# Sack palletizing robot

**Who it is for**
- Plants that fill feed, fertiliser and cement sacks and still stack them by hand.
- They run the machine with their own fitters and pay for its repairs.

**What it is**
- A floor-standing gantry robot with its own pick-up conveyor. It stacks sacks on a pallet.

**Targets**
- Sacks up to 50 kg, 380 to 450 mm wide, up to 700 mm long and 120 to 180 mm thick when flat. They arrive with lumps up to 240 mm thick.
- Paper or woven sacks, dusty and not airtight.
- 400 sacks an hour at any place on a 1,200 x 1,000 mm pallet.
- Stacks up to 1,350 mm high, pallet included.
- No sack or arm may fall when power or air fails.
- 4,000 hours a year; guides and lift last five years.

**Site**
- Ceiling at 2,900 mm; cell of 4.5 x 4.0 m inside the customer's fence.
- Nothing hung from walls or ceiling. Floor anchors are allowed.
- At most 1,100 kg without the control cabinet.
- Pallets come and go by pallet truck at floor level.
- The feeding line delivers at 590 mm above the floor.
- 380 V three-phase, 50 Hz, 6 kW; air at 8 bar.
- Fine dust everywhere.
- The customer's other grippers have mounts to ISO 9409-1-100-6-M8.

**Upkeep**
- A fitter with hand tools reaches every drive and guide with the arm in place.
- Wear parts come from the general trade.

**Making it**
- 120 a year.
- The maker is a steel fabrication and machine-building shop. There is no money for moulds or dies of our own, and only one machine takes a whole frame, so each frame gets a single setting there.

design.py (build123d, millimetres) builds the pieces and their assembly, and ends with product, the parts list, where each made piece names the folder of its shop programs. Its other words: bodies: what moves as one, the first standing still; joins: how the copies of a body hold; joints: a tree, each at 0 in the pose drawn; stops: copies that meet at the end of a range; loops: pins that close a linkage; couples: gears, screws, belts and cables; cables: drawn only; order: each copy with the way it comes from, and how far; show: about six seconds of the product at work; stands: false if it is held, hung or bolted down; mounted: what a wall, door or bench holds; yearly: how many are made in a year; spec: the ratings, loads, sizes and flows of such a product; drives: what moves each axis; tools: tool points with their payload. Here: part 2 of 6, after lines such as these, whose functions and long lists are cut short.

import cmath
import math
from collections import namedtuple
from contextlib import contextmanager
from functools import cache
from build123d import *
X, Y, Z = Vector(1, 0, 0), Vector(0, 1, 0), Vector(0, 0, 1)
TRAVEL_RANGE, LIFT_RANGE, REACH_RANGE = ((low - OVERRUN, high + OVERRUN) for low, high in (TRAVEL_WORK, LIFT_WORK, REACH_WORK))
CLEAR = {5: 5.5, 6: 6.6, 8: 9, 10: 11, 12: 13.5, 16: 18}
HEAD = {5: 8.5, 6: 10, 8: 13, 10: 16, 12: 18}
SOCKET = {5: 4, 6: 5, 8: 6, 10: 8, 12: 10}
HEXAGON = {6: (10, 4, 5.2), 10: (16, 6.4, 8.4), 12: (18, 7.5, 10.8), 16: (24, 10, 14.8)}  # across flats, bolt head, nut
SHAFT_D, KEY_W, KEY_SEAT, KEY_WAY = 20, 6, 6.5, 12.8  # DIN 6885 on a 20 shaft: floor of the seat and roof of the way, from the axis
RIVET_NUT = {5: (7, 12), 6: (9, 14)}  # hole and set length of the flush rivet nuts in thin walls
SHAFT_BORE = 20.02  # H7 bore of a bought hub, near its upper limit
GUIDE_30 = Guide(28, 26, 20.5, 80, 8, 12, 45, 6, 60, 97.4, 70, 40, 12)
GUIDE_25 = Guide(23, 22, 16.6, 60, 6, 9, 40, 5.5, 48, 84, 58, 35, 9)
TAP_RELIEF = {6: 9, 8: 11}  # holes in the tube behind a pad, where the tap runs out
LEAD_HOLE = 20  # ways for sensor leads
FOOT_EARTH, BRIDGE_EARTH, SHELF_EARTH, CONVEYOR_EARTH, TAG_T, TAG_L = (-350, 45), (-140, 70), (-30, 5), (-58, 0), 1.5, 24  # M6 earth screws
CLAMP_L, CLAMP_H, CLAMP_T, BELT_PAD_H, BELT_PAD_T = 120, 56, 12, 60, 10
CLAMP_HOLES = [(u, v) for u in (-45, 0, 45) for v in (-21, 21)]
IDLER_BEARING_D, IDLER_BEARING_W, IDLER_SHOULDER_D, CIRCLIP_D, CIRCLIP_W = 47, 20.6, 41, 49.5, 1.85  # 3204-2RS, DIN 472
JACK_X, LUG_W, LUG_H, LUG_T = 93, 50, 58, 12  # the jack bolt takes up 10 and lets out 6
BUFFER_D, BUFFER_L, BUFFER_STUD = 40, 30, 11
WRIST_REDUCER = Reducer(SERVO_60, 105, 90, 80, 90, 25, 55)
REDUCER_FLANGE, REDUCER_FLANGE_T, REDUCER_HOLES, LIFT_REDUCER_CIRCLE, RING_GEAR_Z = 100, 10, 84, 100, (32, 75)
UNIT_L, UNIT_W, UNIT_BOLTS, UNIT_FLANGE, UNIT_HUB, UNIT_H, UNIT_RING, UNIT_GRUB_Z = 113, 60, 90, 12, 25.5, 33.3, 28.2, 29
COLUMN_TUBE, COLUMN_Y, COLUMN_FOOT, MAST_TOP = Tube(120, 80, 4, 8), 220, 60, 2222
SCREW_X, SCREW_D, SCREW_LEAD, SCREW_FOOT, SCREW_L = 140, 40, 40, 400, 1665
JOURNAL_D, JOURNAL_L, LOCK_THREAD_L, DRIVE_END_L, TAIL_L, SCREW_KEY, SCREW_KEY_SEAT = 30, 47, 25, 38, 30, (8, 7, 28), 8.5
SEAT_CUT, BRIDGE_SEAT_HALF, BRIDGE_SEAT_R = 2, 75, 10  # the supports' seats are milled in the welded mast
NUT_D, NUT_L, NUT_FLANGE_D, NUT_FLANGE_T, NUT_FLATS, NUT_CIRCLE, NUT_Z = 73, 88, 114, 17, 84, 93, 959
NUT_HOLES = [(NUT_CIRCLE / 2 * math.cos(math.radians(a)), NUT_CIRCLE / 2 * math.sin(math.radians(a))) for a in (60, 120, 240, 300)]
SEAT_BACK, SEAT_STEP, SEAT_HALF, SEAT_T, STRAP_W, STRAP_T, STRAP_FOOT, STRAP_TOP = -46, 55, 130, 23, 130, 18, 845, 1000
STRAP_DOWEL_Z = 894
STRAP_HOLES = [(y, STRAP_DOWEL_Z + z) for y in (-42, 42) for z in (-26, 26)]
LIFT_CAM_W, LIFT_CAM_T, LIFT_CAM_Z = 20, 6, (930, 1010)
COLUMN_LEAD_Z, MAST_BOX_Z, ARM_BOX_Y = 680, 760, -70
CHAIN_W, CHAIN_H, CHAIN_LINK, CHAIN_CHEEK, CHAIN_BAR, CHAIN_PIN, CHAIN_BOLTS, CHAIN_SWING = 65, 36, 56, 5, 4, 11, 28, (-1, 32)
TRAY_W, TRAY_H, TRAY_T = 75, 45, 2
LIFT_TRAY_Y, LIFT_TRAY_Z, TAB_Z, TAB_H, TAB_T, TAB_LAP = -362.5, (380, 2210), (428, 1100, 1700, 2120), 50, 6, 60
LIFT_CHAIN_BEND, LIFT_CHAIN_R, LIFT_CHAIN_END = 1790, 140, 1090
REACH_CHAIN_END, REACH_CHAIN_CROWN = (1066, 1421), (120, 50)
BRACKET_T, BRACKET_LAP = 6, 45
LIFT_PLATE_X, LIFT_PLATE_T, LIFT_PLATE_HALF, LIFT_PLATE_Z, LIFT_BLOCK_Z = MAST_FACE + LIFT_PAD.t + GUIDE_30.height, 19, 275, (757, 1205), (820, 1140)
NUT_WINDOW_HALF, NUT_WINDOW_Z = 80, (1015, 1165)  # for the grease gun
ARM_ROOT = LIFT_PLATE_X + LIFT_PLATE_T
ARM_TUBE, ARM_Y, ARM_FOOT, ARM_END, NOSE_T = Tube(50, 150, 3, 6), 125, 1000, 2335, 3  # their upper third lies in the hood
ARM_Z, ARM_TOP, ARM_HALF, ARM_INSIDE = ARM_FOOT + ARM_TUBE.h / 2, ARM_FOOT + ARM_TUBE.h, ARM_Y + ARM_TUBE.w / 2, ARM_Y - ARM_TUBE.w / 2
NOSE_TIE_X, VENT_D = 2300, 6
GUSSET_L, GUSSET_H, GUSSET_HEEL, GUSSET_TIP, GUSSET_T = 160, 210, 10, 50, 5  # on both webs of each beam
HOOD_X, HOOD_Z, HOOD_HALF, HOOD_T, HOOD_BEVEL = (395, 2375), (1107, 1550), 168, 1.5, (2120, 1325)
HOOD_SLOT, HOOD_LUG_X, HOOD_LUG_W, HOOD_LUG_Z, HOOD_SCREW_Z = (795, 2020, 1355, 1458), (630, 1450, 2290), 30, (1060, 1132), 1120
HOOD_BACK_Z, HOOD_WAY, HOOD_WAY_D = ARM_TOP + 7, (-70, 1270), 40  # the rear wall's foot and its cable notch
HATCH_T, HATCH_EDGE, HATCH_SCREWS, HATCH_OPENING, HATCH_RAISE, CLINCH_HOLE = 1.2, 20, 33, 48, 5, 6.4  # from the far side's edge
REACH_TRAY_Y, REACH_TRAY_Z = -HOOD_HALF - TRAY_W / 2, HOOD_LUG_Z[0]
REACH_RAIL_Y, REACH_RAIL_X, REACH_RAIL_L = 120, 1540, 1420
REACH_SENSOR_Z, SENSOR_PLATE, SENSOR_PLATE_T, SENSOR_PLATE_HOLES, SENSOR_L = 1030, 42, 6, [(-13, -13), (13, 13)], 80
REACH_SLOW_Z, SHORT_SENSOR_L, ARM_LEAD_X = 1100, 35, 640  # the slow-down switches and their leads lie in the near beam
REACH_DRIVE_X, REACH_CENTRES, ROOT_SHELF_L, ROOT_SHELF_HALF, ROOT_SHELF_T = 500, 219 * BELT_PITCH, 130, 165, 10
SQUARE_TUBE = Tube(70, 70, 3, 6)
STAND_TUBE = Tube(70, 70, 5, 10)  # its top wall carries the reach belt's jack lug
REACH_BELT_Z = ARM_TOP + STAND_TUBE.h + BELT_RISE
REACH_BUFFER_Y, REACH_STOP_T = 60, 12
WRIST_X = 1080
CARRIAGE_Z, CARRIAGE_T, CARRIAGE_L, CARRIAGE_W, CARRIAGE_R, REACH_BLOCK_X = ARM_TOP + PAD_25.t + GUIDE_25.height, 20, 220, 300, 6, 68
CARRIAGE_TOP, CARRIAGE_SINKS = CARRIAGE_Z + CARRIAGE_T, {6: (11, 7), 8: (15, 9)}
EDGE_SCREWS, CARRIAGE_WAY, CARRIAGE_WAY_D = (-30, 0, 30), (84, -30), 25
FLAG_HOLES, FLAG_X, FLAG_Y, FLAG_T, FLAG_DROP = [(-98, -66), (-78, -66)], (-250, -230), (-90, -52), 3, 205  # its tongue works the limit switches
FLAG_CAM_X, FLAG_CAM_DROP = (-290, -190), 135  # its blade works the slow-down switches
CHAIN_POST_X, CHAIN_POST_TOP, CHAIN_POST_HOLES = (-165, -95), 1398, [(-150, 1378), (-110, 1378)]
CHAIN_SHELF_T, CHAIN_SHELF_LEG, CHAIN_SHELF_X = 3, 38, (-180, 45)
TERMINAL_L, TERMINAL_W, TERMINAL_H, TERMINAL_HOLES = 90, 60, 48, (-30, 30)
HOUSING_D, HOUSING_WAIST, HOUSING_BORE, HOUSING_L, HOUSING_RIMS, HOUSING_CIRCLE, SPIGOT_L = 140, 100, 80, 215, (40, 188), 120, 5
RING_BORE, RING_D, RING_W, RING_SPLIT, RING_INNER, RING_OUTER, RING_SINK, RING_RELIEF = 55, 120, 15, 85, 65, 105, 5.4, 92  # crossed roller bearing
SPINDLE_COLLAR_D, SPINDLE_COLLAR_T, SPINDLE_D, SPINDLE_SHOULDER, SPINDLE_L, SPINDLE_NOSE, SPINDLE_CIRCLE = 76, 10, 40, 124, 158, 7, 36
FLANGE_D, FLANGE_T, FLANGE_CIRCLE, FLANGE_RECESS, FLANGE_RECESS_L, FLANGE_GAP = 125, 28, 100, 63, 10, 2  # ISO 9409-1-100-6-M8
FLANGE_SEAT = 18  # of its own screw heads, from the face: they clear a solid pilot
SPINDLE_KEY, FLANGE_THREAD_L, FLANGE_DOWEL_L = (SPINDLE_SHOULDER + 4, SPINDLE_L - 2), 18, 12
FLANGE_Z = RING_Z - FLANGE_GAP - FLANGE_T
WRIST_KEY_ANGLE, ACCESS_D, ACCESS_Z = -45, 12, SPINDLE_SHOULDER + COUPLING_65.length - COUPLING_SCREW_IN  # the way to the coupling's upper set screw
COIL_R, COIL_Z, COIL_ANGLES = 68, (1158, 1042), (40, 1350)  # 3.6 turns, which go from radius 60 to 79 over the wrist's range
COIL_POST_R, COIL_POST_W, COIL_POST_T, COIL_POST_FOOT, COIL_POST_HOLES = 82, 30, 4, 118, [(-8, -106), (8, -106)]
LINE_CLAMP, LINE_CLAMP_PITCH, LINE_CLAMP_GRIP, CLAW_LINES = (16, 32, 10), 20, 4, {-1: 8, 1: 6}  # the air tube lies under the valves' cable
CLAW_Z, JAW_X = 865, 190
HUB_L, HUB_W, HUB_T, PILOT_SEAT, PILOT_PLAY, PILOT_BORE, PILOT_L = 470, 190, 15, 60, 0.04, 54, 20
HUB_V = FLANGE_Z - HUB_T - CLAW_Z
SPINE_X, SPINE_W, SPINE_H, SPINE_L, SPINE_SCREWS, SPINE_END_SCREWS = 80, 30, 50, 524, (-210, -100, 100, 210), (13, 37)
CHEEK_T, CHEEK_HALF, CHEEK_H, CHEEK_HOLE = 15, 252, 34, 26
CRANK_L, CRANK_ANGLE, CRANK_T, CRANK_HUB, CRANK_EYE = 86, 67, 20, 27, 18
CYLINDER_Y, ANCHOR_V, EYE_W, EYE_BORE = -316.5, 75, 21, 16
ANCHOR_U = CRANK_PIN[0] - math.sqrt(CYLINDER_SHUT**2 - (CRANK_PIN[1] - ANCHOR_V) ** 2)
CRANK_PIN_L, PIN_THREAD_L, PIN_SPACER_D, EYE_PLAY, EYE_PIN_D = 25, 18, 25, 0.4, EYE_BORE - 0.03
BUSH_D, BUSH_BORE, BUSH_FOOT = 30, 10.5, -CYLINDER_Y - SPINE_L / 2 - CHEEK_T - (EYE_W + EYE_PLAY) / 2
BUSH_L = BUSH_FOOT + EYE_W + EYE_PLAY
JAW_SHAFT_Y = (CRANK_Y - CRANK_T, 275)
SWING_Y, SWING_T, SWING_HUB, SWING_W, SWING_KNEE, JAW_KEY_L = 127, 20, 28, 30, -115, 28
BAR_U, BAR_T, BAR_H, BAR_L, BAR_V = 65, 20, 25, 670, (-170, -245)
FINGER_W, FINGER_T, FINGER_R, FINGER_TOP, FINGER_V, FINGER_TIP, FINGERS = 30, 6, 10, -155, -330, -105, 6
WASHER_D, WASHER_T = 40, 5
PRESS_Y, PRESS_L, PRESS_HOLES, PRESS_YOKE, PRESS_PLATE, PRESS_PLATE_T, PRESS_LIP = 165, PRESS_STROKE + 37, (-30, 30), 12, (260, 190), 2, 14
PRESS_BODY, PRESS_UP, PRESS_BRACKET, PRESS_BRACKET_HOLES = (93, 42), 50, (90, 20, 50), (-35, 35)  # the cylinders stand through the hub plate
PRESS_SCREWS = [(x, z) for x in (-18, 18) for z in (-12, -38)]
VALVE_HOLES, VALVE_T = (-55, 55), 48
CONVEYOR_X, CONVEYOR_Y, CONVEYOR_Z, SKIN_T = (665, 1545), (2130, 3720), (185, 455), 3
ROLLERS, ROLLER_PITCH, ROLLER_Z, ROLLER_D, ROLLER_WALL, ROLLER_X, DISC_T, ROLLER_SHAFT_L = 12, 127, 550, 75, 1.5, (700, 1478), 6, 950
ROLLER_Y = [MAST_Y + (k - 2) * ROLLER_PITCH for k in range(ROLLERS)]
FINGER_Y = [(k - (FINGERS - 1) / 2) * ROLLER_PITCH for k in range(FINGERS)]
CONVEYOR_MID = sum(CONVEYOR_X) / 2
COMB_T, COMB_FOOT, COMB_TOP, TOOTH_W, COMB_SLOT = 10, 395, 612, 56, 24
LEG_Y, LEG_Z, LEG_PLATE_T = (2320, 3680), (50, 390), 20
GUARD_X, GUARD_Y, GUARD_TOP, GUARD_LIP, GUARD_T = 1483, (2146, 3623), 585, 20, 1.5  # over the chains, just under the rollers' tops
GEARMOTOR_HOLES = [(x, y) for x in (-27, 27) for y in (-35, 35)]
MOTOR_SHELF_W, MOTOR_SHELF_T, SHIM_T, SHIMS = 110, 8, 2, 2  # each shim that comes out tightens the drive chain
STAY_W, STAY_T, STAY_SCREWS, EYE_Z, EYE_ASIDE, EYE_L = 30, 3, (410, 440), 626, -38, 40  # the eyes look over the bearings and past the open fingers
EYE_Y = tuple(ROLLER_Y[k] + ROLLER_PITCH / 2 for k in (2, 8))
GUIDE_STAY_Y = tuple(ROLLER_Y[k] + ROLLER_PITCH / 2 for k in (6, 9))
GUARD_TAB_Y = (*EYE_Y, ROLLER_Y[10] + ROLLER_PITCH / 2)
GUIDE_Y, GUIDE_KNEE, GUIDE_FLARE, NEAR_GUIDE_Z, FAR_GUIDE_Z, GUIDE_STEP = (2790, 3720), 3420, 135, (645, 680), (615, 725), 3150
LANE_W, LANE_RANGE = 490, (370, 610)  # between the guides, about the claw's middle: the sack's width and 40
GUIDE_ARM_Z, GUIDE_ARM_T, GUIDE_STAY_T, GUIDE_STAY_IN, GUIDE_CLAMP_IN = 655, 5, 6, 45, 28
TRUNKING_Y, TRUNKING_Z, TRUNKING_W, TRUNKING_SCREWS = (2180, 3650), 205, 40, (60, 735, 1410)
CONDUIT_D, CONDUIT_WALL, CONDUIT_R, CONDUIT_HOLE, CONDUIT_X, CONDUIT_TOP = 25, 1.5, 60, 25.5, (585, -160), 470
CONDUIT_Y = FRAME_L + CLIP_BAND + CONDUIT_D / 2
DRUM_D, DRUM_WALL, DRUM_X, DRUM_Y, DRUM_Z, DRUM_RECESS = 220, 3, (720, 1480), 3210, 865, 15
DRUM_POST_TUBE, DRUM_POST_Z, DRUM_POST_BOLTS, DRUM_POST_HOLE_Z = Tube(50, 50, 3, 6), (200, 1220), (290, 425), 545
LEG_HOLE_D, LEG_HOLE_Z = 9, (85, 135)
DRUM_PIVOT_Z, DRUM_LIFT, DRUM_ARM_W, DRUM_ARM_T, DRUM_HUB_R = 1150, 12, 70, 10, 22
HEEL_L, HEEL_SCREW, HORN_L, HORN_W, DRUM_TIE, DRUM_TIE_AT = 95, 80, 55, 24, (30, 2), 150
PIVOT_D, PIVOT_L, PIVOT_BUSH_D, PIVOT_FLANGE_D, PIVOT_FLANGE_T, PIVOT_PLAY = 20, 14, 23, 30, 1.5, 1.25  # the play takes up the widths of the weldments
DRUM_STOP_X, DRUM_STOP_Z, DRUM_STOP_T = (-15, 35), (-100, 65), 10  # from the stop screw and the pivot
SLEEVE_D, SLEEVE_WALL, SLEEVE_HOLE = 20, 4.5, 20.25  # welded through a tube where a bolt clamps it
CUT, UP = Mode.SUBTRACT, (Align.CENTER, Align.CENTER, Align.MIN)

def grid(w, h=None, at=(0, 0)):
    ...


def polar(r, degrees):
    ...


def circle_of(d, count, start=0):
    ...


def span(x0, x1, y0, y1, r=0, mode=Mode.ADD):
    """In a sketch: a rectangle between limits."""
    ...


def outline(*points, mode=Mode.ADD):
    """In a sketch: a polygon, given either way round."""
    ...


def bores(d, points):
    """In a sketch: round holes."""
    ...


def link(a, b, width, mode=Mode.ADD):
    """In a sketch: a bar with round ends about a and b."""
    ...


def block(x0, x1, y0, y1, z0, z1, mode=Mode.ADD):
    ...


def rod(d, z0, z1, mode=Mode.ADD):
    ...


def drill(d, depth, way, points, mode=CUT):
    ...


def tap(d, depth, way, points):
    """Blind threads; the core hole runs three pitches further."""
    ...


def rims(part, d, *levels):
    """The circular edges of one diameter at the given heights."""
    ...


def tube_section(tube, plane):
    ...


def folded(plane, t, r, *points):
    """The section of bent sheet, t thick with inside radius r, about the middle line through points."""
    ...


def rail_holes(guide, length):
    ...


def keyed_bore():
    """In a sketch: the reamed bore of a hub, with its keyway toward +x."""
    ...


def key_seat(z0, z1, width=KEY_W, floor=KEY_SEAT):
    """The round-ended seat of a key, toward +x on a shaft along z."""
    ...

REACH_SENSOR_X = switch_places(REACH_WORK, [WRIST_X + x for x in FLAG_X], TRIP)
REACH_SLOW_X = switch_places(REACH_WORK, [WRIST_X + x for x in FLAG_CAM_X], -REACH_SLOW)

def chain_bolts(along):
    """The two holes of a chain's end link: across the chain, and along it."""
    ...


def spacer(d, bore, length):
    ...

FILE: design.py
@cache
def make_nut_seat():
    front = LIFT_PLATE_X - STRAP_T - SCREW_X
    with BuildPart() as seat:
        with BuildSketch(Plane.XY.offset(-SEAT_CUT)):
            outline((SEAT_BACK, -SEAT_HALF), (25, -SEAT_HALF), (front, 8 - STRAP_W / 2), (front, STRAP_W / 2 - 8), (25, SEAT_HALF), (SEAT_BACK, SEAT_HALF))
            Circle(NUT_D / 2 + 0.5, mode=CUT)
            bores(10, NUT_HOLES)
        extrude(amount=SEAT_T + SEAT_CUT)
        block(SEAT_BACK, SEAT_STEP, -SEAT_HALF, SEAT_HALF, -SEAT_CUT, 0, CUT)  # milled square to the strap's face, after welding
    return seat.part


@cache
def make_lift_cam():
    with BuildPart() as cam:
        block(-LIFT_CAM_W / 2, LIFT_CAM_W / 2, 0, LIFT_CAM_T, 0, LIFT_CAM_Z[1] - LIFT_CAM_Z[0])
    return cam.part


@cache
def make_nut_strap():
    with BuildPart() as strap:
        with BuildSketch():
            span(-STRAP_W / 2, STRAP_W / 2, STRAP_FOOT - STRAP_DOWEL_Z, STRAP_TOP - STRAP_DOWEL_Z, 5)
            bores(12, [(y, z - STRAP_DOWEL_Z) for y, z in STRAP_HOLES])
            bores(10, [(0, 0)])  # dowel, H7
        extrude(amount=STRAP_T)
    return strap.part


# ======== Arm
def lift_plate_holes():
    return [p for y in (-COLUMN_Y, COLUMN_Y) for z in LIFT_BLOCK_Z for p in grid(GUIDE_30.holes, at=(y, z))]


@cache
def make_lift_plate():
    with BuildPart() as plate:
        with BuildSketch():
            span(-LIFT_PLATE_HALF, LIFT_PLATE_HALF, *[z - ARM_Z for z in LIFT_PLATE_Z], 8)
            bores(CLEAR[8], [(y, z - ARM_Z) for y, z in lift_plate_holes()])
            bores(CLEAR[12], [(y, z - ARM_Z) for y, z in STRAP_HOLES])
            bores(10, [(0, STRAP_DOWEL_Z - ARM_Z)])  # dowel, H7
            span(-NUT_WINDOW_HALF, NUT_WINDOW_HALF, *[z - ARM_Z for z in NUT_WINDOW_Z], 25, CUT)
        extrude(amount=LIFT_PLATE_T)
    return plate.part


def arm_beam(side):
    with BuildPart() as beam:
        extrude(tube_section(ARM_TUBE, Plane.YZ), amount=ARM_END - ARM_ROOT)
        drill(TAP_RELIEF[GUIDE_25.screw], ARM_TUBE.wall, -Z, [(REACH_RAIL_X + x - ARM_ROOT, side * (REACH_RAIL_Y - ARM_Y), ARM_TUBE.h / 2) for x in rail_holes(GUIDE_25, REACH_RAIL_L)])
    return beam.part


@cache
def make_far_arm_beam():
    return arm_beam(1)


@cache
def make_near_arm_beam():
    half = ARM_TUBE.w / 2
    with BuildPart() as beam:
        add(arm_beam(-1))
        drill(14, ARM_TUBE.w, Y, [(x - ARM_ROOT, -half, REACH_SENSOR_Z - ARM_Z) for x in REACH_SENSOR_X])
        drill(RIVET_NUT[5][0], ARM_TUBE.wall, Y, [(x + u - ARM_ROOT, -half, REACH_SENSOR_Z + v - ARM_Z) for x in REACH_SENSOR_X for u, v in SENSOR_PLATE_HOLES])
        drill(12, ARM_TUBE.wall, -Y, [(x - ARM_ROOT, half, REACH_SLOW_Z - ARM_Z) for x in REACH_SLOW_X])  # M12 x 1
        drill(LEAD_HOLE, ARM_TUBE.wall, -Y, [(ARM_LEAD_X - ARM_ROOT, half, 0)])
    return beam.part


@cache
def make_nose_tie():
    """With the root shelf it makes a stiff frame of the two beams."""
    with BuildPart() as tie:
        extrude(tube_section(ARM_TUBE, Plane.XZ), amount=ARM_INSIDE, both=True)
        drill(VENT_D, ARM_TUBE.wall, Z, [(0, 0, -ARM_TUBE.h / 2)])
    return tie.part


@cache
def make_arm_gusset():
    """Lies on a beam's web, whose seam is ground flush under it. It is welded all round, and through to the lift plate."""
    with BuildPart() as plate:
        with BuildSketch():
            outline((0, 0), (GUSSET_L, 0), (GUSSET_L, GUSSET_TIP / 2), (GUSSET_HEEL, GUSSET_H / 2), (0, GUSSET_H / 2))
            mirror(about=Plane.XZ)
        extrude(amount=GUSSET_T)
    return plate.part


@cache
def make_nose_plate():
    with BuildPart() as plate:
        with BuildSketch():
            RectangleRounded(2 * ARM_HALF, ARM_TUBE.h, ARM_TUBE.r)
        extrude(amount=NOSE_T)
    return plate.part


@cache
def make_root_shelf():
    with BuildPart() as shelf:
        with BuildSketch():
            span(-ROOT_SHELF_L / 2, ROOT_SHELF_L / 2, 10 - ARM_HALF, ROOT_SHELF_HALF, 5)
            bores(5, [(x, ARM_BOX_Y) for x in TERMINAL_HOLES])
            bores(6, [SHELF_EARTH])
        extrude(amount=ROOT_SHELF_T)
    return shelf.part


REACH_STOP_X = tuple(WRIST_X + end + side * (CARRIAGE_L / 2 + BUFFER_L) for end, side in zip(REACH_RANGE, (-1, 1)))
STAND_X = (REACH_STOP_X[1] + REACH_STOP_T + 5, REACH_DRIVE_X + REACH_CENTRES + JACK_X + LUG_T + 6)


@cache
def make_idler_stand():
    with BuildPart() as stand:
        extrude(tube_section(STAND_TUBE, Plane.YZ), amount=STAND_X[1] - STAND_X[0])
    return stand.part


@cache
def make_reach_stop():
    inner, top = REACH_BUFFER_Y - BUFFER_D / 2 - 2 - ARM_INSIDE, CARRIAGE_Z + CARRIAGE_T / 2 + BUFFER_D / 2 - ARM_TOP
    with BuildPart() as stop:
        with BuildSketch():
            outline((0, -135), (0, 0), (-20, 20), (-20, top), (inner, top), (inner, 10), (-15, -135))
        extrude(amount=REACH_STOP_T)
    return stop.part


@cache
def make_hood_lug():
    with BuildPart() as lug:
        with BuildSketch():
            span(-HOOD_LUG_W / 2, HOOD_LUG_W / 2, *[z - HOOD_SCREW_Z for z in HOOD_LUG_Z])
            bores(6, [(0, 0)])
        extrude(amount=HOOD_HALF - ARM_HALF)
    return lug.part


@cache
def make_sensor_plate():
    with BuildPart() as plate:
        with BuildSketch():
            RectangleRounded(SENSOR_PLATE, SENSOR_PLATE, 3)
            bores(12, [(0, 0)])  # M12 x 1
            bores(CLEAR[5], SENSOR_PLATE_HOLES)
        extrude(amount=SENSOR_PLATE_T)
    return plate.part


@cache
def make_lift_chain_bracket():
    half, beam, floor = CHAIN_W / 2, -ARM_HALF - GUSSET_T - LIFT_TRAY_Y, REACH_TRAY_Z - 2 - LIFT_CHAIN_END
    with BuildPart() as bracket:
        with BuildSketch():
            top = CHAIN_LINK - 10  # clear of the last link's round end
            outline((-half, top), (-half, floor), (0, floor - 45), (beam, floor - 45), (beam, floor), (half, floor), (half, top))
            bores(6, chain_bolts(CHAIN_LINK / 2))
        extrude(amount=BRACKET_T)
    return bracket.part


def hood_line(inset, back_foot=0, nose_foot=0):
    """The hood's side view, from the foot of its rear wall over the bevel to the foot of its nose."""
    x0, x1, top = inset, HOOD_X[1] - HOOD_X[0] - inset, HOOD_Z[1] - HOOD_Z[0] - inset
    slope = math.atan2(HOOD_Z[1] - HOOD_BEVEL[1], HOOD_X[1] - HOOD_BEVEL[0])
    brow, chin = HOOD_BEVEL[0] - HOOD_X[0] - inset * math.tan(slope / 2), HOOD_BEVEL[1] - HOOD_Z[0] - inset * math.tan(math.pi / 4 - slope / 2)
    return (x0, back_foot), (x0, top), (brow, top), (x1, chin), (x1, nose_foot)


def hatch_line(inset):
    return hood_line(inset, inset + HATCH_RAISE, inset + HATCH_RAISE)


def hatch_screws():
    """At the corners, and evenly spaced along top and foot."""
    back, top, brow, chin, nose = hatch_line(HATCH_SCREWS)
    return [chin] + [(a[0] + (b[0] - a[0]) * k / gaps, a[1]) for a, b, gaps in ((top, brow, 4), (back, nose, 5)) for k in range(gaps + 1)]


def hood_side(slot):
    with BuildPart() as side:
        with BuildSketch() as face:
            outline(*hood_line(0))
            fillet([v for v in face.vertices() if v.Y > 1], 2 * HOOD_T)
            bores(CLEAR[6] + 1, [(x - HOOD_X[0], HOOD_SCREW_Z - HOOD_Z[0]) for x in HOOD_LUG_X])
            if slot:
                span(slot[0] - HOOD_X[0], slot[1] - HOOD_X[0], slot[2] - HOOD_Z[0], slot[3] - HOOD_Z[0], 3, CUT)
            else:  # the way in to motors, belt, tensioner and guide blocks
                outline(*hatch_line(HATCH_OPENING), mode=CUT)
                fillet(face.wires().sort_by(SortBy.LENGTH)[-2].vertices(), 10)
                bores(CLINCH_HOLE, hatch_screws())
        extrude(amount=HOOD_T)
    return side.part


@cache
def make_near_hood_side():
    return hood_side(HOOD_SLOT)


@cache
def make_far_hood_side():
    return hood_side(None)


@cache
def make_hood_hatch():
    with BuildPart() as hatch:
        with BuildSketch() as face:
            outline(*hatch_line(HATCH_EDGE))
            fillet(face.vertices(), 10)
            bores(CLEAR[5], hatch_screws())
        extrude(amount=HATCH_T)
    return hatch.part


@cache
def make_hood_top():
    with BuildPart() as top:
        extrude(folded(Plane.XZ, HOOD_T, HOOD_T, *hood_line(HOOD_T / 2, HOOD_BACK_Z - HOOD_Z[0])), amount=HOOD_HALF, both=True)
        with BuildSketch(Plane.YZ):
            link((HOOD_WAY[0], 0), (HOOD_WAY[0], HOOD_WAY[1] - HOOD_Z[0]), HOOD_WAY_D)
        extrude(amount=HOOD_T, mode=CUT)
    return top.part


# ======== Reach carriage and wrist
def carriage_block_holes():
    return [p for centre in grid(2 * REACH_BLOCK_X, 2 * REACH_RAIL_Y) for p in grid(GUIDE_25.holes, at=centre)]


@cache
def make_carriage_plate():
    middle = CARRIAGE_T / 2
    with BuildPart() as plate:
        with BuildSketch():
            RectangleRounded(CARRIAGE_L, CARRIAGE_W, CARRIAGE_R)
            Circle(WRIST_REDUCER.spigot / 2, mode=CUT)
            bores(CLEAR[6], carriage_block_holes())
            bores(CLEAR[8], circle_of(HOUSING_CIRCLE, 4))
            bores(8, grid(REDUCER_HOLES))
            bores(5, FLAG_HOLES)
            bores(CARRIAGE_WAY_D, [CARRIAGE_WAY])  # M25 x 1.5
        extrude(amount=CARRIAGE_T)
        chamfer(rims(plate, WRIST_REDUCER.spigot, CARRIAGE_T), 0.5)
        drill(*CARRIAGE_SINKS[6], -Z, [(x, y, CARRIAGE_T) for x, y in carriage_block_holes()])
        drill(*CARRIAGE_SINKS[8], -Z, [(x, y, CARRIAGE_T) for x, y in circle_of(HOUSING_CIRCLE, 4)])
        for side in (-1, 1):
            tap(6, 18, -side * Y, [(x, side * CARRIAGE_W / 2, middle) for x in EDGE_SCREWS])
            tap(8, 15, -side * X, [(side * CARRIAGE_L / 2, REACH_BUFFER_Y, middle)])
    return plate.part


@cache
def make_reach_belt_plate():
    with BuildPart() as plate:
        with BuildSketch():
            span(-CLAMP_L / 2, CLAMP_L / 2, CARRIAGE_Z - REACH_BELT_Z, BELT_PAD_H / 2, 4)
            bores(6, CLAMP_HOLES)
            bores(CLEAR[6], [(x, CARRIAGE_Z + CARRIAGE_T / 2 - REACH_BELT_Z) for x in EDGE_SCREWS])
        extrude(amount=BELT_PAD_T)
    return plate.part


@cache
def make_chain_post():
    top, half = CHAIN_POST_TOP - CARRIAGE_Z, EDGE_SCREWS[-1] + 15
    with BuildPart() as post:
        with BuildSketch() as face:
            outline((-half, 0), (half, 0), (half, 25), (CHAIN_POST_X[1], top), (CHAIN_POST_X[0], top), (CHAIN_POST_X[0], top - 40), (-half, 25))
            fillet(face.vertices(), 4)
            bores(CLEAR[6], [(x, CARRIAGE_T / 2) for x in EDGE_SCREWS])
            bores(6, [(x, z - CARRIAGE_Z) for x, z in CHAIN_POST_HOLES])
        extrude(amount=BRACKET_T)
    return post.part


SHELF_TOP, TERMINAL_X = REACH_CHAIN_END[1] - CHAIN_H / 2, sum(CHAIN_POST_X) / 2


@cache
def make_chain_shelf():
    """Passes through the hood's slot and carries the chain's end and the terminal box."""
    post, t = -CARRIAGE_W / 2 - BRACKET_T, CHAIN_SHELF_T
    with BuildPart() as shelf:
        extrude(folded(Plane.YZ.offset(CHAIN_SHELF_X[0]), t, t, (post - t / 2, -CHAIN_SHELF_LEG), (post - t / 2, -t / 2), (REACH_TRAY_Y - TRAY_W / 2, -t / 2)), amount=CHAIN_SHELF_X[1] - CHAIN_SHELF_X[0])
        for neck, end in zip(CHAIN_POST_X, CHAIN_SHELF_X):
            block(neck, end, REACH_TRAY_Y + CHAIN_W / 2, post, -CHAIN_SHELF_LEG, 0, CUT)
        drill(CLEAR[6], t, -Y, [(x, post, z - SHELF_TOP) for x, z in CHAIN_POST_HOLES])
        drill(CLEAR[6], t, -Z, [(x, REACH_TRAY_Y + y, 0) for y, x in chain_bolts(REACH_CHAIN_END[0] + CHAIN_LINK / 2 - WRIST_X)])
        drill(RIVET_NUT[5][0], t, -Z, [(TERMINAL_X + x, REACH_TRAY_Y, 0) for x in TERMINAL_HOLES])
    return shelf.part


@cache
def make_reach_flag():
    end = FLAG_HOLES[1][0] + 12
    with BuildPart() as flag:
        extrude(folded(Plane.YZ.offset(FLAG_CAM_X[0]), FLAG_T, FLAG_T, (FLAG_Y[0] + FLAG_T / 2, -FLAG_DROP), (FLAG_Y[0] + FLAG_T / 2, FLAG_T / 2), (FLAG_Y[1], FLAG_T / 2)), amount=end - FLAG_CAM_X[0])
        block(FLAG_CAM_X[1], end, FLAG_Y[0], FLAG_Y[0] + 4 * FLAG_T, -FLAG_DROP, FLAG_T, CUT)
        for tongue, blade in zip(FLAG_X, FLAG_CAM_X):
            block(tongue, blade, FLAG_Y[0], FLAG_Y[0] + FLAG_T, -FLAG_DROP, -FLAG_CAM_DROP, CUT)
        drill(CLEAR[5], FLAG_T, Z, [(x, y, 0) for x, y in FLAG_HOLES])
    return flag.part


HOUSING_SPIGOT = WRIST_REDUCER.spigot - 0.04


@cache
def make_wrist_housing():
    with BuildPart() as housing:
        rod(HOUSING_D, 0, HOUSING_RIMS[0])
        rod(HOUSING_WAIST, *HOUSING_RIMS)
        rod(HOUSING_D, HOUSING_RIMS[1], HOUSING_L)
        rod(HOUSING_SPIGOT, HOUSING_L, HOUSING_L + SPIGOT_L)
        chamfer(rims(housing, HOUSING_SPIGOT, HOUSING_L + SPIGOT_L), 0.5)
        rod(HOUSING_BORE, 0, HOUSING_L + SPIGOT_L, CUT)
        rod(RING_D, 0, RING_W, CUT)
        rod(RING_RELIEF, RING_W, RING_W + 2, CUT)
        chamfer(rims(housing, RING_D, 0), 1)
        tap(5, 12, Z, [(x, y, RING_W) for x, y in circle_of(RING_OUTER, 8)])
        tap(8, 16, -Z, [(x, y, HOUSING_L) for x, y in circle_of(HOUSING_CIRCLE, 4)])
        drill(ACCESS_D, HOUSING_D, Vector(*polar(1, WRIST_KEY_ANGLE)), [(0, 0, ACCESS_Z)])
    return housing.part


@cache
def make_wrist_spindle():
    with BuildPart() as spindle:
        rod(RING_BORE - 0.02, -SPINDLE_NOSE, RING_W)
        rod(SPINDLE_COLLAR_D, RING_W, RING_W + SPINDLE_COLLAR_T)
        rod(SPINDLE_D, RING_W + SPINDLE_COLLAR_T, SPINDLE_SHOULDER)
        rod(WRIST_REDUCER.shaft, SPINDLE_SHOULDER, SPINDLE_L)
        chamfer(rims(spindle, WRIST_REDUCER.shaft, SPINDLE_L) + rims(spindle, RING_BORE - 0.02, -SPINDLE_NOSE), 1)
        key_seat(*SPINDLE_KEY, SCREW_KEY[0], SCREW_KEY_SEAT)
        drill(CLEAR[5], SPINDLE_COLLAR_T, Z, [(x, y, RING_W) for x, y in circle_of(RING_INNER, 8)])
        tap(8, 20, Z, [(x, y, -SPINDLE_NOSE) for x, y in circle_of(SPINDLE_CIRCLE, 6, -WRIST_KEY_ANGLE)])
    return spindle.part


@cache
def make_tool_flange():  # ISO 9409-1-100-6-M8
    with BuildPart() as flange:
        rod(FLANGE_D, 0, FLANGE_T)
        rod(FLANGE_RECESS, 0, FLANGE_RECESS_L, CUT)
        rod(RING_BORE, FLANGE_T + FLANGE_GAP - SPINDLE_NOSE, FLANGE_T, CUT)
        chamfer(rims(flange, FLANGE_D, 0, FLANGE_T) + rims(flange, FLANGE_RECESS, 0) + rims(flange, RING_BORE, FLANGE_T), 0.5)
        drill(CLEAR[8], FLANGE_T, Z, [(x, y, 0) for x, y in circle_of(SPINDLE_CIRCLE, 6)])
        drill(HEAD[8] + 1, FLANGE_SEAT, Z, [(x, y, 0) for x, y in circle_of(SPINDLE_CIRCLE, 6)])
        tap(8, FLANGE_THREAD_L, Z, [(x, y, 0) for x, y in circle_of(FLANGE_CIRCLE, 6)])
        drill(8, FLANGE_DOWEL_L, Z, [(*polar(FLANGE_CIRCLE / 2, 90), 0)])  # dowel, H7
    return flange.part


# ======== Claw
@cache
def make_hub_plate():
    with BuildPart() as plate:
        with BuildSketch():
            RectangleRounded(HUB_W, HUB_L, 10)
            Circle(PILOT_SEAT / 2, mode=CUT)
            bores(CLEAR[8], circle_of(FLANGE_CIRCLE, 6) + [(side * SPINE_X, y) for side in (-1, 1) for y in SPINE_SCREWS])
            bores(8, [polar(FLANGE_CIRCLE / 2, 90)])  # dowel, H7
            with Locations((0, -PRESS_Y), (0, PRESS_Y)):
                RectangleRounded(PRESS_BODY[0] + 2, PRESS_BODY[1] + 2, 5, mode=CUT)
            bores(CLEAR[6], [(x, side * (PRESS_Y + (PRESS_BODY[1] + PRESS_BRACKET[1]) / 2)) for side in (-1, 1) for x in PRESS_BRACKET_HOLES])
            bores(5, COIL_POST_HOLES)
        extrude(amount=HUB_T)
        chamfer(rims(plate, PILOT_SEAT, HUB_T), 0.5)
    return plate.part


@cache
def make_press_bracket():
    """Hangs from z = 0; the cylinder lies on its +y face."""
    length, t, h = PRESS_BRACKET
    with BuildPart() as bracket:
        block(-length / 2, length / 2, -t / 2, t / 2, -h, 0)
        tap(6, 16, -Z, [(x, 0, 0) for x in PRESS_BRACKET_HOLES])
        drill(CLEAR[6], t, Y, [(x, -t / 2, z) for x, z in PRESS_SCREWS])
    return bracket.part


@cache
def make_coil_post():
    """Stands on the hub plate and holds the coil's lower end clear of the wrist housing's rim."""
    t, clamp = COIL_POST_T, COIL_Z[1] - FLANGE_Z
    with BuildPart() as post:
        extrude(folded(Plane.YZ, t, t, (-COIL_POST_FOOT, t / 2), (-COIL_POST_R - t / 2, t / 2), (-COIL_POST_R - t / 2, clamp + LINE_CLAMP[1] / 2)), amount=COIL_POST_W / 2, both=True)
        drill(CLEAR[5], t, Z, [(x, y, 0) for x, y in COIL_POST_HOLES])
        drill(5, t, -Y, [(0, -COIL_POST_R, clamp)])
    return post.part


@cache
def make_pilot_ring():
    with BuildPart() as ring:
        rod(PILOT_SEAT - PILOT_PLAY, 0, HUB_T)  # bonded in the hub plate with retaining compound
        rod(FLANGE_RECESS - PILOT_PLAY, HUB_T, PILOT_L)
        rod(PILOT_BORE, 0, PILOT_L, CUT)
        chamfer(rims(ring, FLANGE_RECESS - PILOT_PLAY, PILOT_L) + rims(ring, PILOT_SEAT - PILOT_PLAY, 0), 0.5)
    return ring.part


@cache
def make_claw_spine():
    with BuildPart() as spine:
        block(-SPINE_W / 2, SPINE_W / 2, -SPINE_L / 2, SPINE_L / 2, -SPINE_H, 0)
        tap(8, 18, -Z, [(0, y, 0) for y in SPINE_SCREWS])
        for side in (-1, 1):
            tap(8, 23, -side * Y, [(0, side * SPINE_L / 2, -z) for z in SPINE_END_SCREWS])
        tap(5, 13, -X, [(SPINE_W / 2, y, -SPINE_H / 2) for y in VALVE_HOLES])
    return spine.part


@cache
def make_claw_cheek():
    shoulder = SPINE_X + SPINE_W / 2 + 5
    with BuildPart() as cheek:
        with BuildSketch() as face:
            outline((-CHEEK_HALF, -CHEEK_H), (CHEEK_HALF, -CHEEK_H), (CHEEK_HALF, CHEEK_H), (shoulder + 20, CHEEK_H), (shoulder, HUB_V + 3), (-shoulder, HUB_V + 3),
                    (ANCHOR_U + 20, ANCHOR_V + 22), (ANCHOR_U - 20, ANCHOR_V + 22), (-CHEEK_HALF, CHEEK_H))
            fillet(face.vertices(), 10)
            span(-shoulder + 15, shoulder - 15, -CHEEK_H + 16, 16, 8, CUT)
            bores(CHEEK_HOLE, [(-JAW_X, 0), (JAW_X, 0)])
            bores(10, [(side * JAW_X + u, 0) for side in (-1, 1) for u, _ in circle_of(UNIT_BOLTS, 2)])
            bores(CLEAR[8], [(side * SPINE_X, HUB_V - z) for side in (-1, 1) for z in SPINE_END_SCREWS])
            bores(10, [(ANCHOR_U, ANCHOR_V)])
        extrude(amount=CHEEK_T)
        drill(*CARRIAGE_SINKS[8], -Z, [(side * SPINE_X, HUB_V - z, CHEEK_T) for side in (-1, 1) for z in SPINE_END_SCREWS])  # the jaw cylinder passes close by
    return cheek.part


JAW_SHAFT_L = JAW_SHAFT_Y[1] - JAW_SHAFT_Y[0]
JAW_KEYS = [-y - JAW_SHAFT_Y[0] for y in (SWING_Y, -SWING_Y)] + [JAW_KEY_L / 2 + 1]  # from the crank's end


@cache
def make_jaw_shaft():
    with BuildPart() as shaft:
        rod(SHAFT_D, 0, JAW_SHAFT_L)
        chamfer(shaft.edges().filter_by(GeomType.CIRCLE), 0.5)
        for z in JAW_KEYS:
            key_seat(z - JAW_KEY_L / 2, z + JAW_KEY_L / 2)
        tap(6, 14, Z, [(0, 0, 0)])
    return shaft.part


@cache
def make_swing_arm():
    u = BAR_U + BAR_T + SWING_W / 2
    with BuildPart() as arm:
        with BuildSketch() as face:
            Circle(SWING_HUB)
            link((0, 0), (u, SWING_KNEE), SWING_W)
            link((u, SWING_KNEE), (u, BAR_V[1] - 8), SWING_W)
            fillet([v for v in face.vertices() if abs(math.hypot(v.X, v.Y) - SWING_HUB) < 0.01 and v.Y < -1], 20)
            keyed_bore()
        extrude(amount=SWING_T)
        drill(8, SWING_W, X, [(u - SWING_W / 2, v, SWING_T / 2) for v in BAR_V])
        drill(6, SWING_HUB, -X, [(0, 0, SWING_T / 2)])
    return arm.part


@cache
def make_jaw_crank():
    pin = polar(CRANK_L, CRANK_ANGLE)
    flank = math.degrees(math.acos((CRANK_HUB - CRANK_EYE) / CRANK_L))
    with BuildPart() as crank:
        with BuildSketch():
            Circle(CRANK_HUB)
            with Locations(pin):
                Circle(CRANK_EYE)
            eye = [(pin[0] + u, pin[1] + v) for u, v in (polar(CRANK_EYE, CRANK_ANGLE - flank), polar(CRANK_EYE, CRANK_ANGLE + flank))]
            outline(polar(CRANK_HUB, CRANK_ANGLE - flank), *eye, polar(CRANK_HUB, CRANK_ANGLE + flank))
            keyed_bore()
            bores(12, [pin])
        extrude(amount=CRANK_T)
        drill(6, CRANK_HUB, -X, [(0, 0, CRANK_T / 2)])
    return crank.part


@cache
def make_crank_washer():
    with BuildPart() as washer:
        with BuildSketch():
            Circle(WASHER_D / 2)
            bores(CLEAR[6], [(0, 0)])
        extrude(amount=WASHER_T)
    return washer.part


@cache
def make_anchor_bush():
    """Its wide foot is clamped to the cheek; the cylinder's rear eye swings on its journal."""
    with BuildPart() as bush:
        rod(BUSH_D, 0, BUSH_FOOT)
        rod(EYE_PIN_D, BUSH_FOOT, BUSH_L)
        chamfer(rims(bush, EYE_PIN_D, BUSH_L) + rims(bush, BUSH_D, 0), 0.3)
        rod(BUSH_BORE, 0, BUSH_L, CUT)
    return bush.part


@cache
def make_crank_spacer():
    return spacer(PIN_SPACER_D, EYE_BORE + 0.25, CRANK_PIN_L - EYE_W - EYE_PLAY)


@cache
def make_finger_bar():
    with BuildPart() as bar:
        with BuildSketch():
            Rectangle(BAR_L, BAR_H)
            bores(6, [(y, 0) for y in FINGER_Y])
            bores(CLEAR[8], [(-SWING_Y, 0), (SWING_Y, 0)])
        extrude(amount=BAR_T)
    return bar.part


@cache
def make_finger():
    u, v = BAR_U - FINGER_T / 2, FINGER_V + FINGER_T / 2
    with BuildPart() as finger:
        extrude(folded(Plane.XZ, FINGER_T, FINGER_R, (u, FINGER_TOP), (u, v), (FINGER_TIP, v)), amount=FINGER_W / 2, both=True)
        fillet(finger.edges().filter_by(Axis.Z).group_by(Axis.X)[0], 12)
        fillet(finger.edges().filter_by(Axis.X).group_by(Axis.Z)[-1], 5)
        drill(CLEAR[6], FINGER_T, -X, [(BAR_U, 0, z) for z in BAR_V])
    return finger.part


@cache
def make_pressure_plate():
    half, t = PRESS_PLATE[0] / 2, PRESS_PLATE_T
    with BuildPart() as plate:
        extrude(folded(Plane.XZ, t, t, (-half - PRESS_LIP, PRESS_LIP), (-half, t / 2), (half, t / 2), (half + PRESS_LIP, PRESS_LIP)), amount=PRESS_PLATE[1] / 2, both=True)
        drill(CLEAR[6], t, Z, [(x, 0, 0) for x in PRESS_HOLES])
    return plate.part


# ======== Pick-up conveyor; the side pieces are drawn from its near end and the floor
def stay_holes():
    return [(y - CONVEYOR_Y[0], z) for y in EYE_Y + GUIDE_STAY_Y for z in STAY_SCREWS] + [(GUARD_TAB_Y[-1] - CONVEYOR_Y[0], STAY_SCREWS[1])]


@cache
def make_conveyor_side():
    with BuildPart() as side:
        with BuildSketch():
            span(0, CONVEYOR_Y[1] - CONVEYOR_Y[0], *CONVEYOR_Z)
            bores(CLEAR[6] + 1, stay_holes())
            bores(CLEAR[10] + 1, [(LEG_Y[1] - CONVEYOR_Y[0], z) for z in DRUM_POST_BOLTS])
            bores(RIVET_NUT[5][0], [(TRUNKING_Y[0] + y - CONVEYOR_Y[0], TRUNKING_Z) for y in TRUNKING_SCREWS])
            bores(CONDUIT_HOLE, [(CONDUIT_Y - CONVEYOR_Y[0], TRUNKING_Z)])
        extrude(amount=SKIN_T)
    return side.part

@cache
def make_bearing_comb():
    """One tooth for each roller's bearing; the fingers pass between the teeth."""
    teeth = [y - CONVEYOR_Y[0] for y in ROLLER_Y]
    with BuildPart() as comb:
        with BuildSketch():
            span(10, CONVEYOR_Y[1] - CONVEYOR_Y[0] - 10, COMB_FOOT, CONVEYOR_Z[1] + 8)
            with Locations(*[(y, (COMB_FOOT + COMB_TOP) / 2) for y in teeth]):
                RectangleRounded(TOOTH_W, COMB_TOP - COMB_FOOT, 20)
            with Locations(*[(y + TOOTH_W / 2, ROLLER_Z) for y in teeth]):
                SlotCenterToCenter(TOOTH_W, COMB_SLOT, mode=CUT)
            bores(10, [(y, ROLLER_Z + side * UNIT_BOLTS / 2) for y in teeth for side in (-1, 1)] + [(LEG_Y[1] - CONVEYOR_Y[0], DRUM_POST_BOLTS[1])])
            bores(6, stay_holes())
        extrude(amount=COMB_T)
    return comb.part


@cache
def make_conveyor_end():
    with BuildPart() as end:
        with BuildSketch():
            span(CONVEYOR_X[0] + SKIN_T - CONVEYOR_MID, CONVEYOR_X[1] - SKIN_T - CONVEYOR_MID, *CONVEYOR_Z)
        extrude(amount=SKIN_T)
    return end.part


@cache
def make_front_leg():
    with BuildPart() as leg:
        extrude(tube_section(SQUARE_TUBE, Plane.XY), amount=LEG_Z[1] - LEG_Z[0])
    return leg.part


@cache
def make_rear_leg():
    with BuildPart() as leg:
        extrude(tube_section(SQUARE_TUBE, Plane.XY), amount=LEG_Z[1] - LEG_Z[0])
        drill(SLEEVE_HOLE, SQUARE_TUBE.w, X, [(-SQUARE_TUBE.w / 2, 0, DRUM_POST_BOLTS[0] - LEG_Z[0])])
        drill(LEG_HOLE_D, SQUARE_TUBE.w, X, [(-SQUARE_TUBE.w / 2, 0, z - LEG_Z[0]) for z in LEG_HOLE_Z])
    return leg.part


@cache
def make_leg_plate():
    with BuildPart() as plate:
        with BuildSketch():
            RectangleRounded(SQUARE_TUBE.w, SQUARE_TUBE.h, SQUARE_TUBE.r)
            bores(16, [(0, 0)])
        extrude(amount=LEG_PLATE_T)
    return plate.part


TIE_L = CONVEYOR_X[1] - CONVEYOR_X[0] - 2 * (SKIN_T + SQUARE_TUBE.w)


@cache
def make_cross_tie():
    with BuildPart() as tie:
        extrude(tube_section(SQUARE_TUBE, Plane.YZ), amount=TIE_L / 2, both=True)
    return tie.part


@cache
def make_motor_shelf():
    with BuildPart() as shelf:
        with BuildSketch():
            span(-MOTOR_SHELF_W / 2 - 20, MOTOR_SHELF_W / 2 - 15, -MOTOR_SHELF_W / 2, LEG_Y[1] - SQUARE_TUBE.w / 2 - ROLLER_Y[-1], 3)
            bores(CLEAR[8] + 1, GEARMOTOR_HOLES)
            bores(6, [CONVEYOR_EARTH])
        extrude(amount=MOTOR_SHELF_T)
    return shelf.part


@cache
def make_motor_shim():
    with BuildPart() as shim:
        with BuildSketch():
            RectangleRounded(76, 96, 3)
            for x, y in GEARMOTOR_HOLES[:2]:
                link((x, y), (-2 * x, y), CLEAR[8], CUT)
        extrude(amount=SHIM_T)
    return shim.part


def shell(d, wall, length):
    with BuildPart() as pipe:
        with BuildSketch():
            Circle(d / 2)
            Circle(d / 2 - wall, mode=CUT)
        extrude(amount=length)
    return pipe.part


def end_disc(d):
    with BuildPart() as disc:
        with BuildSketch():
            Circle(d / 2 - 0.2)
            bores(SHAFT_D + 0.3, [(0, 0)])
        extrude(amount=DISC_T)
    return disc.part


@cache
def make_roller_tube():
    return shell(ROLLER_D, ROLLER_WALL, ROLLER_X[1] - ROLLER_X[0])


@cache
def make_roller_disc():
    return end_disc(ROLLER_D - 2 * ROLLER_WALL)


@cache
def make_drum_tube():
    return shell(DRUM_D, DRUM_WALL, DRUM_X[1] - DRUM_X[0])


@cache
def make_drum_disc():
    return end_disc(DRUM_D - 2 * DRUM_WALL)


@cache
def make_roller_shaft():
    with BuildPart() as shaft:
        rod(SHAFT_D, 0, ROLLER_SHAFT_L)
    return shaft.part


@cache
def make_leg_sleeve():
    return shell(SLEEVE_D, SLEEVE_WALL, SQUARE_TUBE.w)


@cache
def make_post_sleeve():
    return shell(SLEEVE_D, SLEEVE_WALL, DRUM_POST_TUBE.w)


@cache
def make_drum_post():
    with BuildPart() as post:
        extrude(tube_section(DRUM_POST_TUBE, Plane.XY), amount=DRUM_POST_Z[1] - DRUM_POST_Z[0])
        drill(SLEEVE_HOLE, DRUM_POST_TUBE.w, X, [(-DRUM_POST_TUBE.w / 2, 0, z - DRUM_POST_Z[0]) for z in (*DRUM_POST_BOLTS, DRUM_PIVOT_Z)])
        drill(LEG_HOLE_D, DRUM_POST_TUBE.w, X, [(-DRUM_POST_TUBE.w / 2, 0, DRUM_POST_HOLE_Z - DRUM_POST_Z[0])])
    return post.part


DRUM_ARM_L, DRUM_ARM_ANGLE = math.hypot(LEG_Y[1] - DRUM_Y, DRUM_PIVOT_Z - DRUM_Z), math.degrees(math.atan2(DRUM_PIVOT_Z - DRUM_Z, LEG_Y[1] - DRUM_Y))
DRUM_ARM_IN = PIVOT_PLAY + PIVOT_FLANGE_T  # from its post


def along_drum_arm(back, up=0):
    return tuple(Vector(-back, up).rotate(Axis.Z, DRUM_ARM_ANGLE))[:2]


@cache
def make_drum_arm():
    """Swings about the origin. Its heel lies on the stop screw; its horn meets the stop plate when the drum is fully lifted."""
    neck, half = DRUM_ARM_L - 60, DRUM_ARM_W / 2
    lean = math.degrees(math.asin((DRUM_POST_TUBE.h - HORN_W) / 2 / HORN_L)) - DRUM_LIFT
    with BuildPart() as arm:
        with BuildSketch():
            Circle(DRUM_HUB_R)
            link(along_drum_arm(neck), along_drum_arm(DRUM_ARM_L + 30), DRUM_ARM_W)
            outline(along_drum_arm(0, DRUM_HUB_R), along_drum_arm(neck, half), along_drum_arm(neck, -half), along_drum_arm(0, -DRUM_HUB_R))
            outline((0, 0), (0, -HEEL_L), (-1.5 * HEEL_L, -HEEL_L))
            link((0, 0), polar(HORN_L, 90 - lean), HORN_W)
            link(along_drum_arm(DRUM_ARM_L), along_drum_arm(DRUM_ARM_L, DRUM_ARM_W), COMB_SLOT, CUT)
            bores(10, [along_drum_arm(DRUM_ARM_L + side * UNIT_BOLTS / 2) for side in (-1, 1)])
            bores(PIVOT_BUSH_D, [(0, 0)])  # H7
        extrude(amount=DRUM_ARM_T)
    return arm.part


@cache
def make_drum_tie():
    return shell(*DRUM_TIE, CONVEYOR_X[1] - CONVEYOR_X[0] - 2 * (DRUM_ARM_IN + DRUM_ARM_T))


@cache
def make_pivot_sleeve():
    return spacer(PIVOT_D, BUSH_BORE, PIVOT_L)


@cache
def make_drum_stop():
    with BuildPart() as plate:
        with BuildSketch():
            span(*DRUM_STOP_X, *DRUM_STOP_Z, 5)
            bores(10, [(0, -HEEL_SCREW)])
        extrude(amount=DRUM_STOP_T / 2, both=True)
    return plate.part


def side_guide(side, heights):
    """Its face is x = 0; it flares toward the sack that comes in, and is low where the drum comes down."""
    t = STAY_T
    with BuildPart() as guide:
        extrude(folded(Plane.XY.offset(heights[0]), t, t, (side * t / 2, GUIDE_Y[0]), (side * t / 2, GUIDE_KNEE), (side * GUIDE_FLARE, GUIDE_Y[1])), amount=heights[1] - heights[0])
        fillet(guide.edges().filter_by(Axis.X).group_by(Axis.Y)[0], 8)
        block(-2 * GUIDE_FLARE, 2 * GUIDE_FLARE, GUIDE_STEP, GUIDE_Y[1] + t, NEAR_GUIDE_Z[1], FAR_GUIDE_Z[1], CUT)
    return guide.part


@cache
def make_near_guide():
    return side_guide(1, NEAR_GUIDE_Z)


@cache
def make_far_guide():
    return side_guide(-1, FAR_GUIDE_Z)


@cache
def make_guide_arm():
    clamps = [abs(x - WRIST_X) - GUIDE_CLAMP_IN - STAY_T - lane / 2 for x in CONVEYOR_X for lane in LANE_RANGE]
    with BuildPart() as arm:
        with BuildSketch() as face:
            span(0, max(clamps) + 16, -STAY_W / 2, STAY_W / 2)
            fillet(face.vertices().group_by(Axis.X)[-1], 8)
            link((min(clamps), 0), (max(clamps), 0), CLEAR[6], CUT)
        extrude(amount=GUIDE_ARM_T)
    return arm.part


@cache
def make_guide_stay():
    t = GUIDE_STAY_T
    with BuildPart() as stay:
        extrude(folded(Plane.XZ, t, 8, (t / 2, COMB_FOOT), (t / 2, GUIDE_ARM_Z - t / 2), (-GUIDE_STAY_IN, GUIDE_ARM_Z - t / 2)), amount=STAY_W / 2, both=True)
        drill(CLEAR[6], t, X, [(0, 0, z) for z in STAY_SCREWS])
        drill(6, t, -Z, [(-GUIDE_CLAMP_IN, 0, GUIDE_ARM_Z)])
    return stay.part


GUARD_BACK = CONVEYOR_X[1] - SKIN_T - COMB_T


@cache
def make_chain_guard():
    """Its back, x = 0, lies on the near comb; three tabs reach down between the rollers' shafts."""
    t, foot = GUARD_T, STAY_SCREWS[1] - 12
    with BuildPart() as guard:
        extrude(folded(Plane.XZ.offset(-GUARD_Y[0]), t, t, (GUARD_X - GUARD_BACK, GUARD_TOP - t / 2), (-t / 2, GUARD_TOP - t / 2), (-t / 2, GUARD_TOP - GUARD_LIP)), amount=GUARD_Y[0] - GUARD_Y[1])
        for y in GUARD_TAB_Y:
            block(-t, 0, y - STAY_W, y + STAY_W, foot, GUARD_TOP - GUARD_LIP)
        drill(CLEAR[6], t, -X, [(0, y, STAY_SCREWS[1]) for y in GUARD_TAB_Y])
    return guard.part


CONDUIT_PATH = [(CONVEYOR_X[1], TRUNKING_Z), (CONDUIT_X[0], TRUNKING_Z), (CONDUIT_X[0], CONDUIT_D / 2), (CONDUIT_X[1], CONDUIT_D / 2), (CONDUIT_X[1], CONDUIT_TOP)]


@cache
def make_floor_conduit():
    """From the trunking through both sides of the conveyor, along the floor, and up the frame's end."""
    with BuildPart() as conduit:
        with BuildLine(Plane.XZ) as path:
            FilletPolyline(*CONDUIT_PATH, radius=CONDUIT_R)
        with BuildSketch(Plane((CONVEYOR_X[1], 0, TRUNKING_Z), z_dir=X)):
            Circle(CONDUIT_D / 2)
            Circle(CONDUIT_D / 2 - CONDUIT_WALL, mode=CUT)
        sweep(path=path.wire())
    return conduit.part


@cache
def make_eye_bracket():
    with BuildPart() as bracket:
        with BuildSketch():
            span(-STAY_W / 2, STAY_W / 2, COMB_FOOT - EYE_Z, EYE_ASIDE)
            link((0, EYE_ASIDE), (EYE_ASIDE, 0), STAY_W)
            bores(12, [(EYE_ASIDE, 0)])  # M12 x 1
            bores(CLEAR[6], [(0, z - EYE_Z) for z in STAY_SCREWS])
            span(-4, 4, -130, -50, 3.5, CUT)  # for the lead's cable ties
        extrude(amount=STAY_T)
    return bracket.part


# ======== Bought: fasteners
def shank(d, length):
    with BuildPart() as part:
        rod(d, -length, 0)
        chamfer(rims(part, d, -length), 0.6)
    return part.part


def hexagon(across, z0, z1, mode=Mode.ADD):
    with BuildSketch(Plane.XY.offset(z0)) as section:
        RegularPolygon(across / 2, 6, major_radius=False)
    extrude(section.sketch, amount=z1 - z0, mode=mode)


@cache
def make_cap_screw(d, length):
    with BuildPart() as screw:
        add(shank(d, length))
        rod(HEAD[d], 0, d)
        hexagon(SOCKET[d], 0.45 * d, d, CUT)
    return screw.part


@cache
def make_button_screw(d, length):
    with BuildPart() as screw:
        add(shank(d, length))
        rod(1.75 * d + 0.75 * (d == 5), 0, 0.55 * d)
        chamfer(screw.edges().filter_by(GeomType.CIRCLE).sort_by(Axis.Z)[-1], 0.4 * d)
        hexagon({5: 3, 6: 4, 8: 5}[d], 0.2 * d, d, CUT)
    return screw.part


@cache
def make_hexagon_bolt(d, length):
    with BuildPart() as bolt:
        add(shank(d, length))
        hexagon(HEXAGON[d][0], 0, HEXAGON[d][1])
    return bolt.part


@cache
def make_set_screw(d, length):
    with BuildPart() as screw:
        add(shank(d, length))
        hexagon(d / 2, -0.39 * d, 0, CUT)
    return screw.part


@cache
def make_nut(d, height=None):
    with BuildPart() as nut:
        hexagon(HEXAGON[d][0], 0, height or HEXAGON[d][2])
        rod(d, 0, 2 * d, CUT)
    return nut.part


@cache
def make_washer(bore, d, t):
    with BuildPart() as washer:
        rod(d, 0, t)
        rod(bore, 0, t, CUT)
    return washer.part


@cache
def make_rivet_nut(d):
    """Flush with z = 0."""
    with BuildPart() as nut:
        rod(RIVET_NUT[d][0], -RIVET_NUT[d][1], 0)
        rod(d + 0.3, -5, 0, CUT)
        rod(d, -RIVET_NUT[d][1], 0, CUT)
    return nut.part


@cache
def make_clinch_nut():
    with BuildPart() as nut:
        rod(8.7, 0, 2)
        rod(CLINCH_HOLE, -0.9, 0)
        rod(5, -0.9, 2, CUT)
    return nut.part


@cache
def make_dowel(d, length):
    with BuildPart() as pin:
        rod(d, 0, length)
        chamfer(pin.edges().filter_by(GeomType.CIRCLE), d / 10)
    return pin.part


@cache
def make_key(width, height, length):
    """DIN 6885 A."""
    with BuildPart() as key:
        with BuildSketch():
            SlotOverall(length, width)
        extrude(amount=height)
        chamfer(key.faces().sort_by(Axis.Z)[0].edges() + key.faces().sort_by(Axis.Z)[-1].edges(), 0.3)
    return key.part


@cache
def make_shoulder_screw(length):
    """ISO 7379; the head bears on z = 0."""
    with BuildPart() as screw:
        add(shank(12, length + PIN_THREAD_L))
        rod(EYE_PIN_D, -length, 0)
        rod(24, 0, 11)
        hexagon(8, 5, 11, CUT)
    return screw.part


@cache
def make_circlip():
    with BuildPart() as clip:
        with BuildSketch():
            Circle(CIRCLIP_D / 2)
            with Locations((0, 1)):
                Circle(CIRCLIP_D / 2 - 3.4, mode=CUT)
            span(-5, 5, 0, CIRCLIP_D, mode=CUT)
        extrude(amount=1.75)
    return clip.part


@cache
def make_buffer():
    with BuildPart() as buffer:
        add(shank(8, BUFFER_STUD))
        rod(BUFFER_D, 0, BUFFER_L)
        fillet(rims(buffer, BUFFER_D, BUFFER_L), 5)
    return buffer.part


@cache
def make_levelling_foot():
    with BuildPart() as foot:
        rod(70, 0, 12)
        chamfer(rims(foot, 70, 12), 7)
        hexagon(20, 12, 18)
        rod(16, 18, 80)
        with BuildSketch():  # lug for an M10 floor anchor
            link((0, 0), (50, 0), 30)
            bores(CLEAR[10], [(50, 0)])
        extrude(amount=5)
    return foot.part


# ======== Bought: guides and bearings
def rail_section(guide, play):
    w, n, h = guide.rail_w / 2 + play, guide.waist / 2 + play, guide.rail_h
    half = [(w, -play), (w, h * 0.45), (n, h * 0.58), (n, h * 0.68), (w, h * 0.8), (w, h * 0.95 + play), (w - h * 0.05, h + play)]
    with BuildSketch(Plane.YZ) as section:
        outline(*half, *[(-u, v) for u, v in half[::-1]])
    return section.sketch


@cache
def make_rail(guide, length):
    with BuildPart() as rail:
        extrude(rail_section(guide, 0), amount=length / 2, both=True)
        with Locations(*[(x, 0, guide.rail_h) for x in rail_holes(guide, length)]):
            CounterBoreHole(guide.screw / 2 + 0.5, HEAD[guide.screw] / 2 + 0.5, guide.sink, guide.rail_h)
    return rail.part


@cache
def make_guide_block(guide):
    with BuildPart() as carriage:
        block(-guide.steel_l / 2, guide.steel_l / 2, -guide.block_w / 2, guide.block_w / 2, guide.gap, guide.height)
        block(-guide.block_l / 2, guide.block_l / 2, 1 - guide.block_w / 2, guide.block_w / 2 - 1, guide.gap, guide.height - 2)  # end caps with wipers
        extrude(rail_section(guide, 0.05), amount=guide.block_l, both=True, mode=CUT)
        drill(guide.screw, guide.deep, -Z, [(x, y, guide.height) for x, y in grid(guide.holes)])
    return carriage.part


def race(d, z0, z1, play=0.0, mode=Mode.ADD):
    """An inner ring with its row of balls, or with play the room for it."""
    rod(d + 2 * play, z0 - play, z1 + play, mode)
    rod(d + 7 + 2 * play, (z0 + z1) / 2 - 4 - play, (z0 + z1) / 2 + 4 + play, mode)


@cache
def make_unit_housing():
    with BuildPart() as housing:
        with BuildSketch():
            Circle(UNIT_W / 2)
            link((-UNIT_BOLTS / 2, 0), (UNIT_BOLTS / 2, 0), UNIT_L - UNIT_BOLTS)
            outline(*[(sx * x, sy * y) for sx, sy, way in ((1, 1, 1), (-1, 1, -1), (-1, -1, 1), (1, -1, -1)) for x, y in [(49, 10.5), (12, 27.3)][::way]])
            bores(12, circle_of(UNIT_BOLTS, 2))
        extrude(amount=UNIT_FLANGE)
        rod(UNIT_W - 2, UNIT_FLANGE, UNIT_HUB)
        chamfer(rims(housing, UNIT_W - 2, UNIT_HUB), 3)
        race(UNIT_RING, 0, UNIT_H, 0.04, CUT)
    return housing.part


@cache
def make_unit_ring():
    with BuildPart() as ring:
        race(UNIT_RING, 0, UNIT_H)
        rod(UNIT_RING, 0, 2.3, CUT)
        rod(SHAFT_BORE, 0, UNIT_H, CUT)
        drill(6, UNIT_RING, X, [(0, 0, UNIT_GRUB_Z)])
    return ring.part
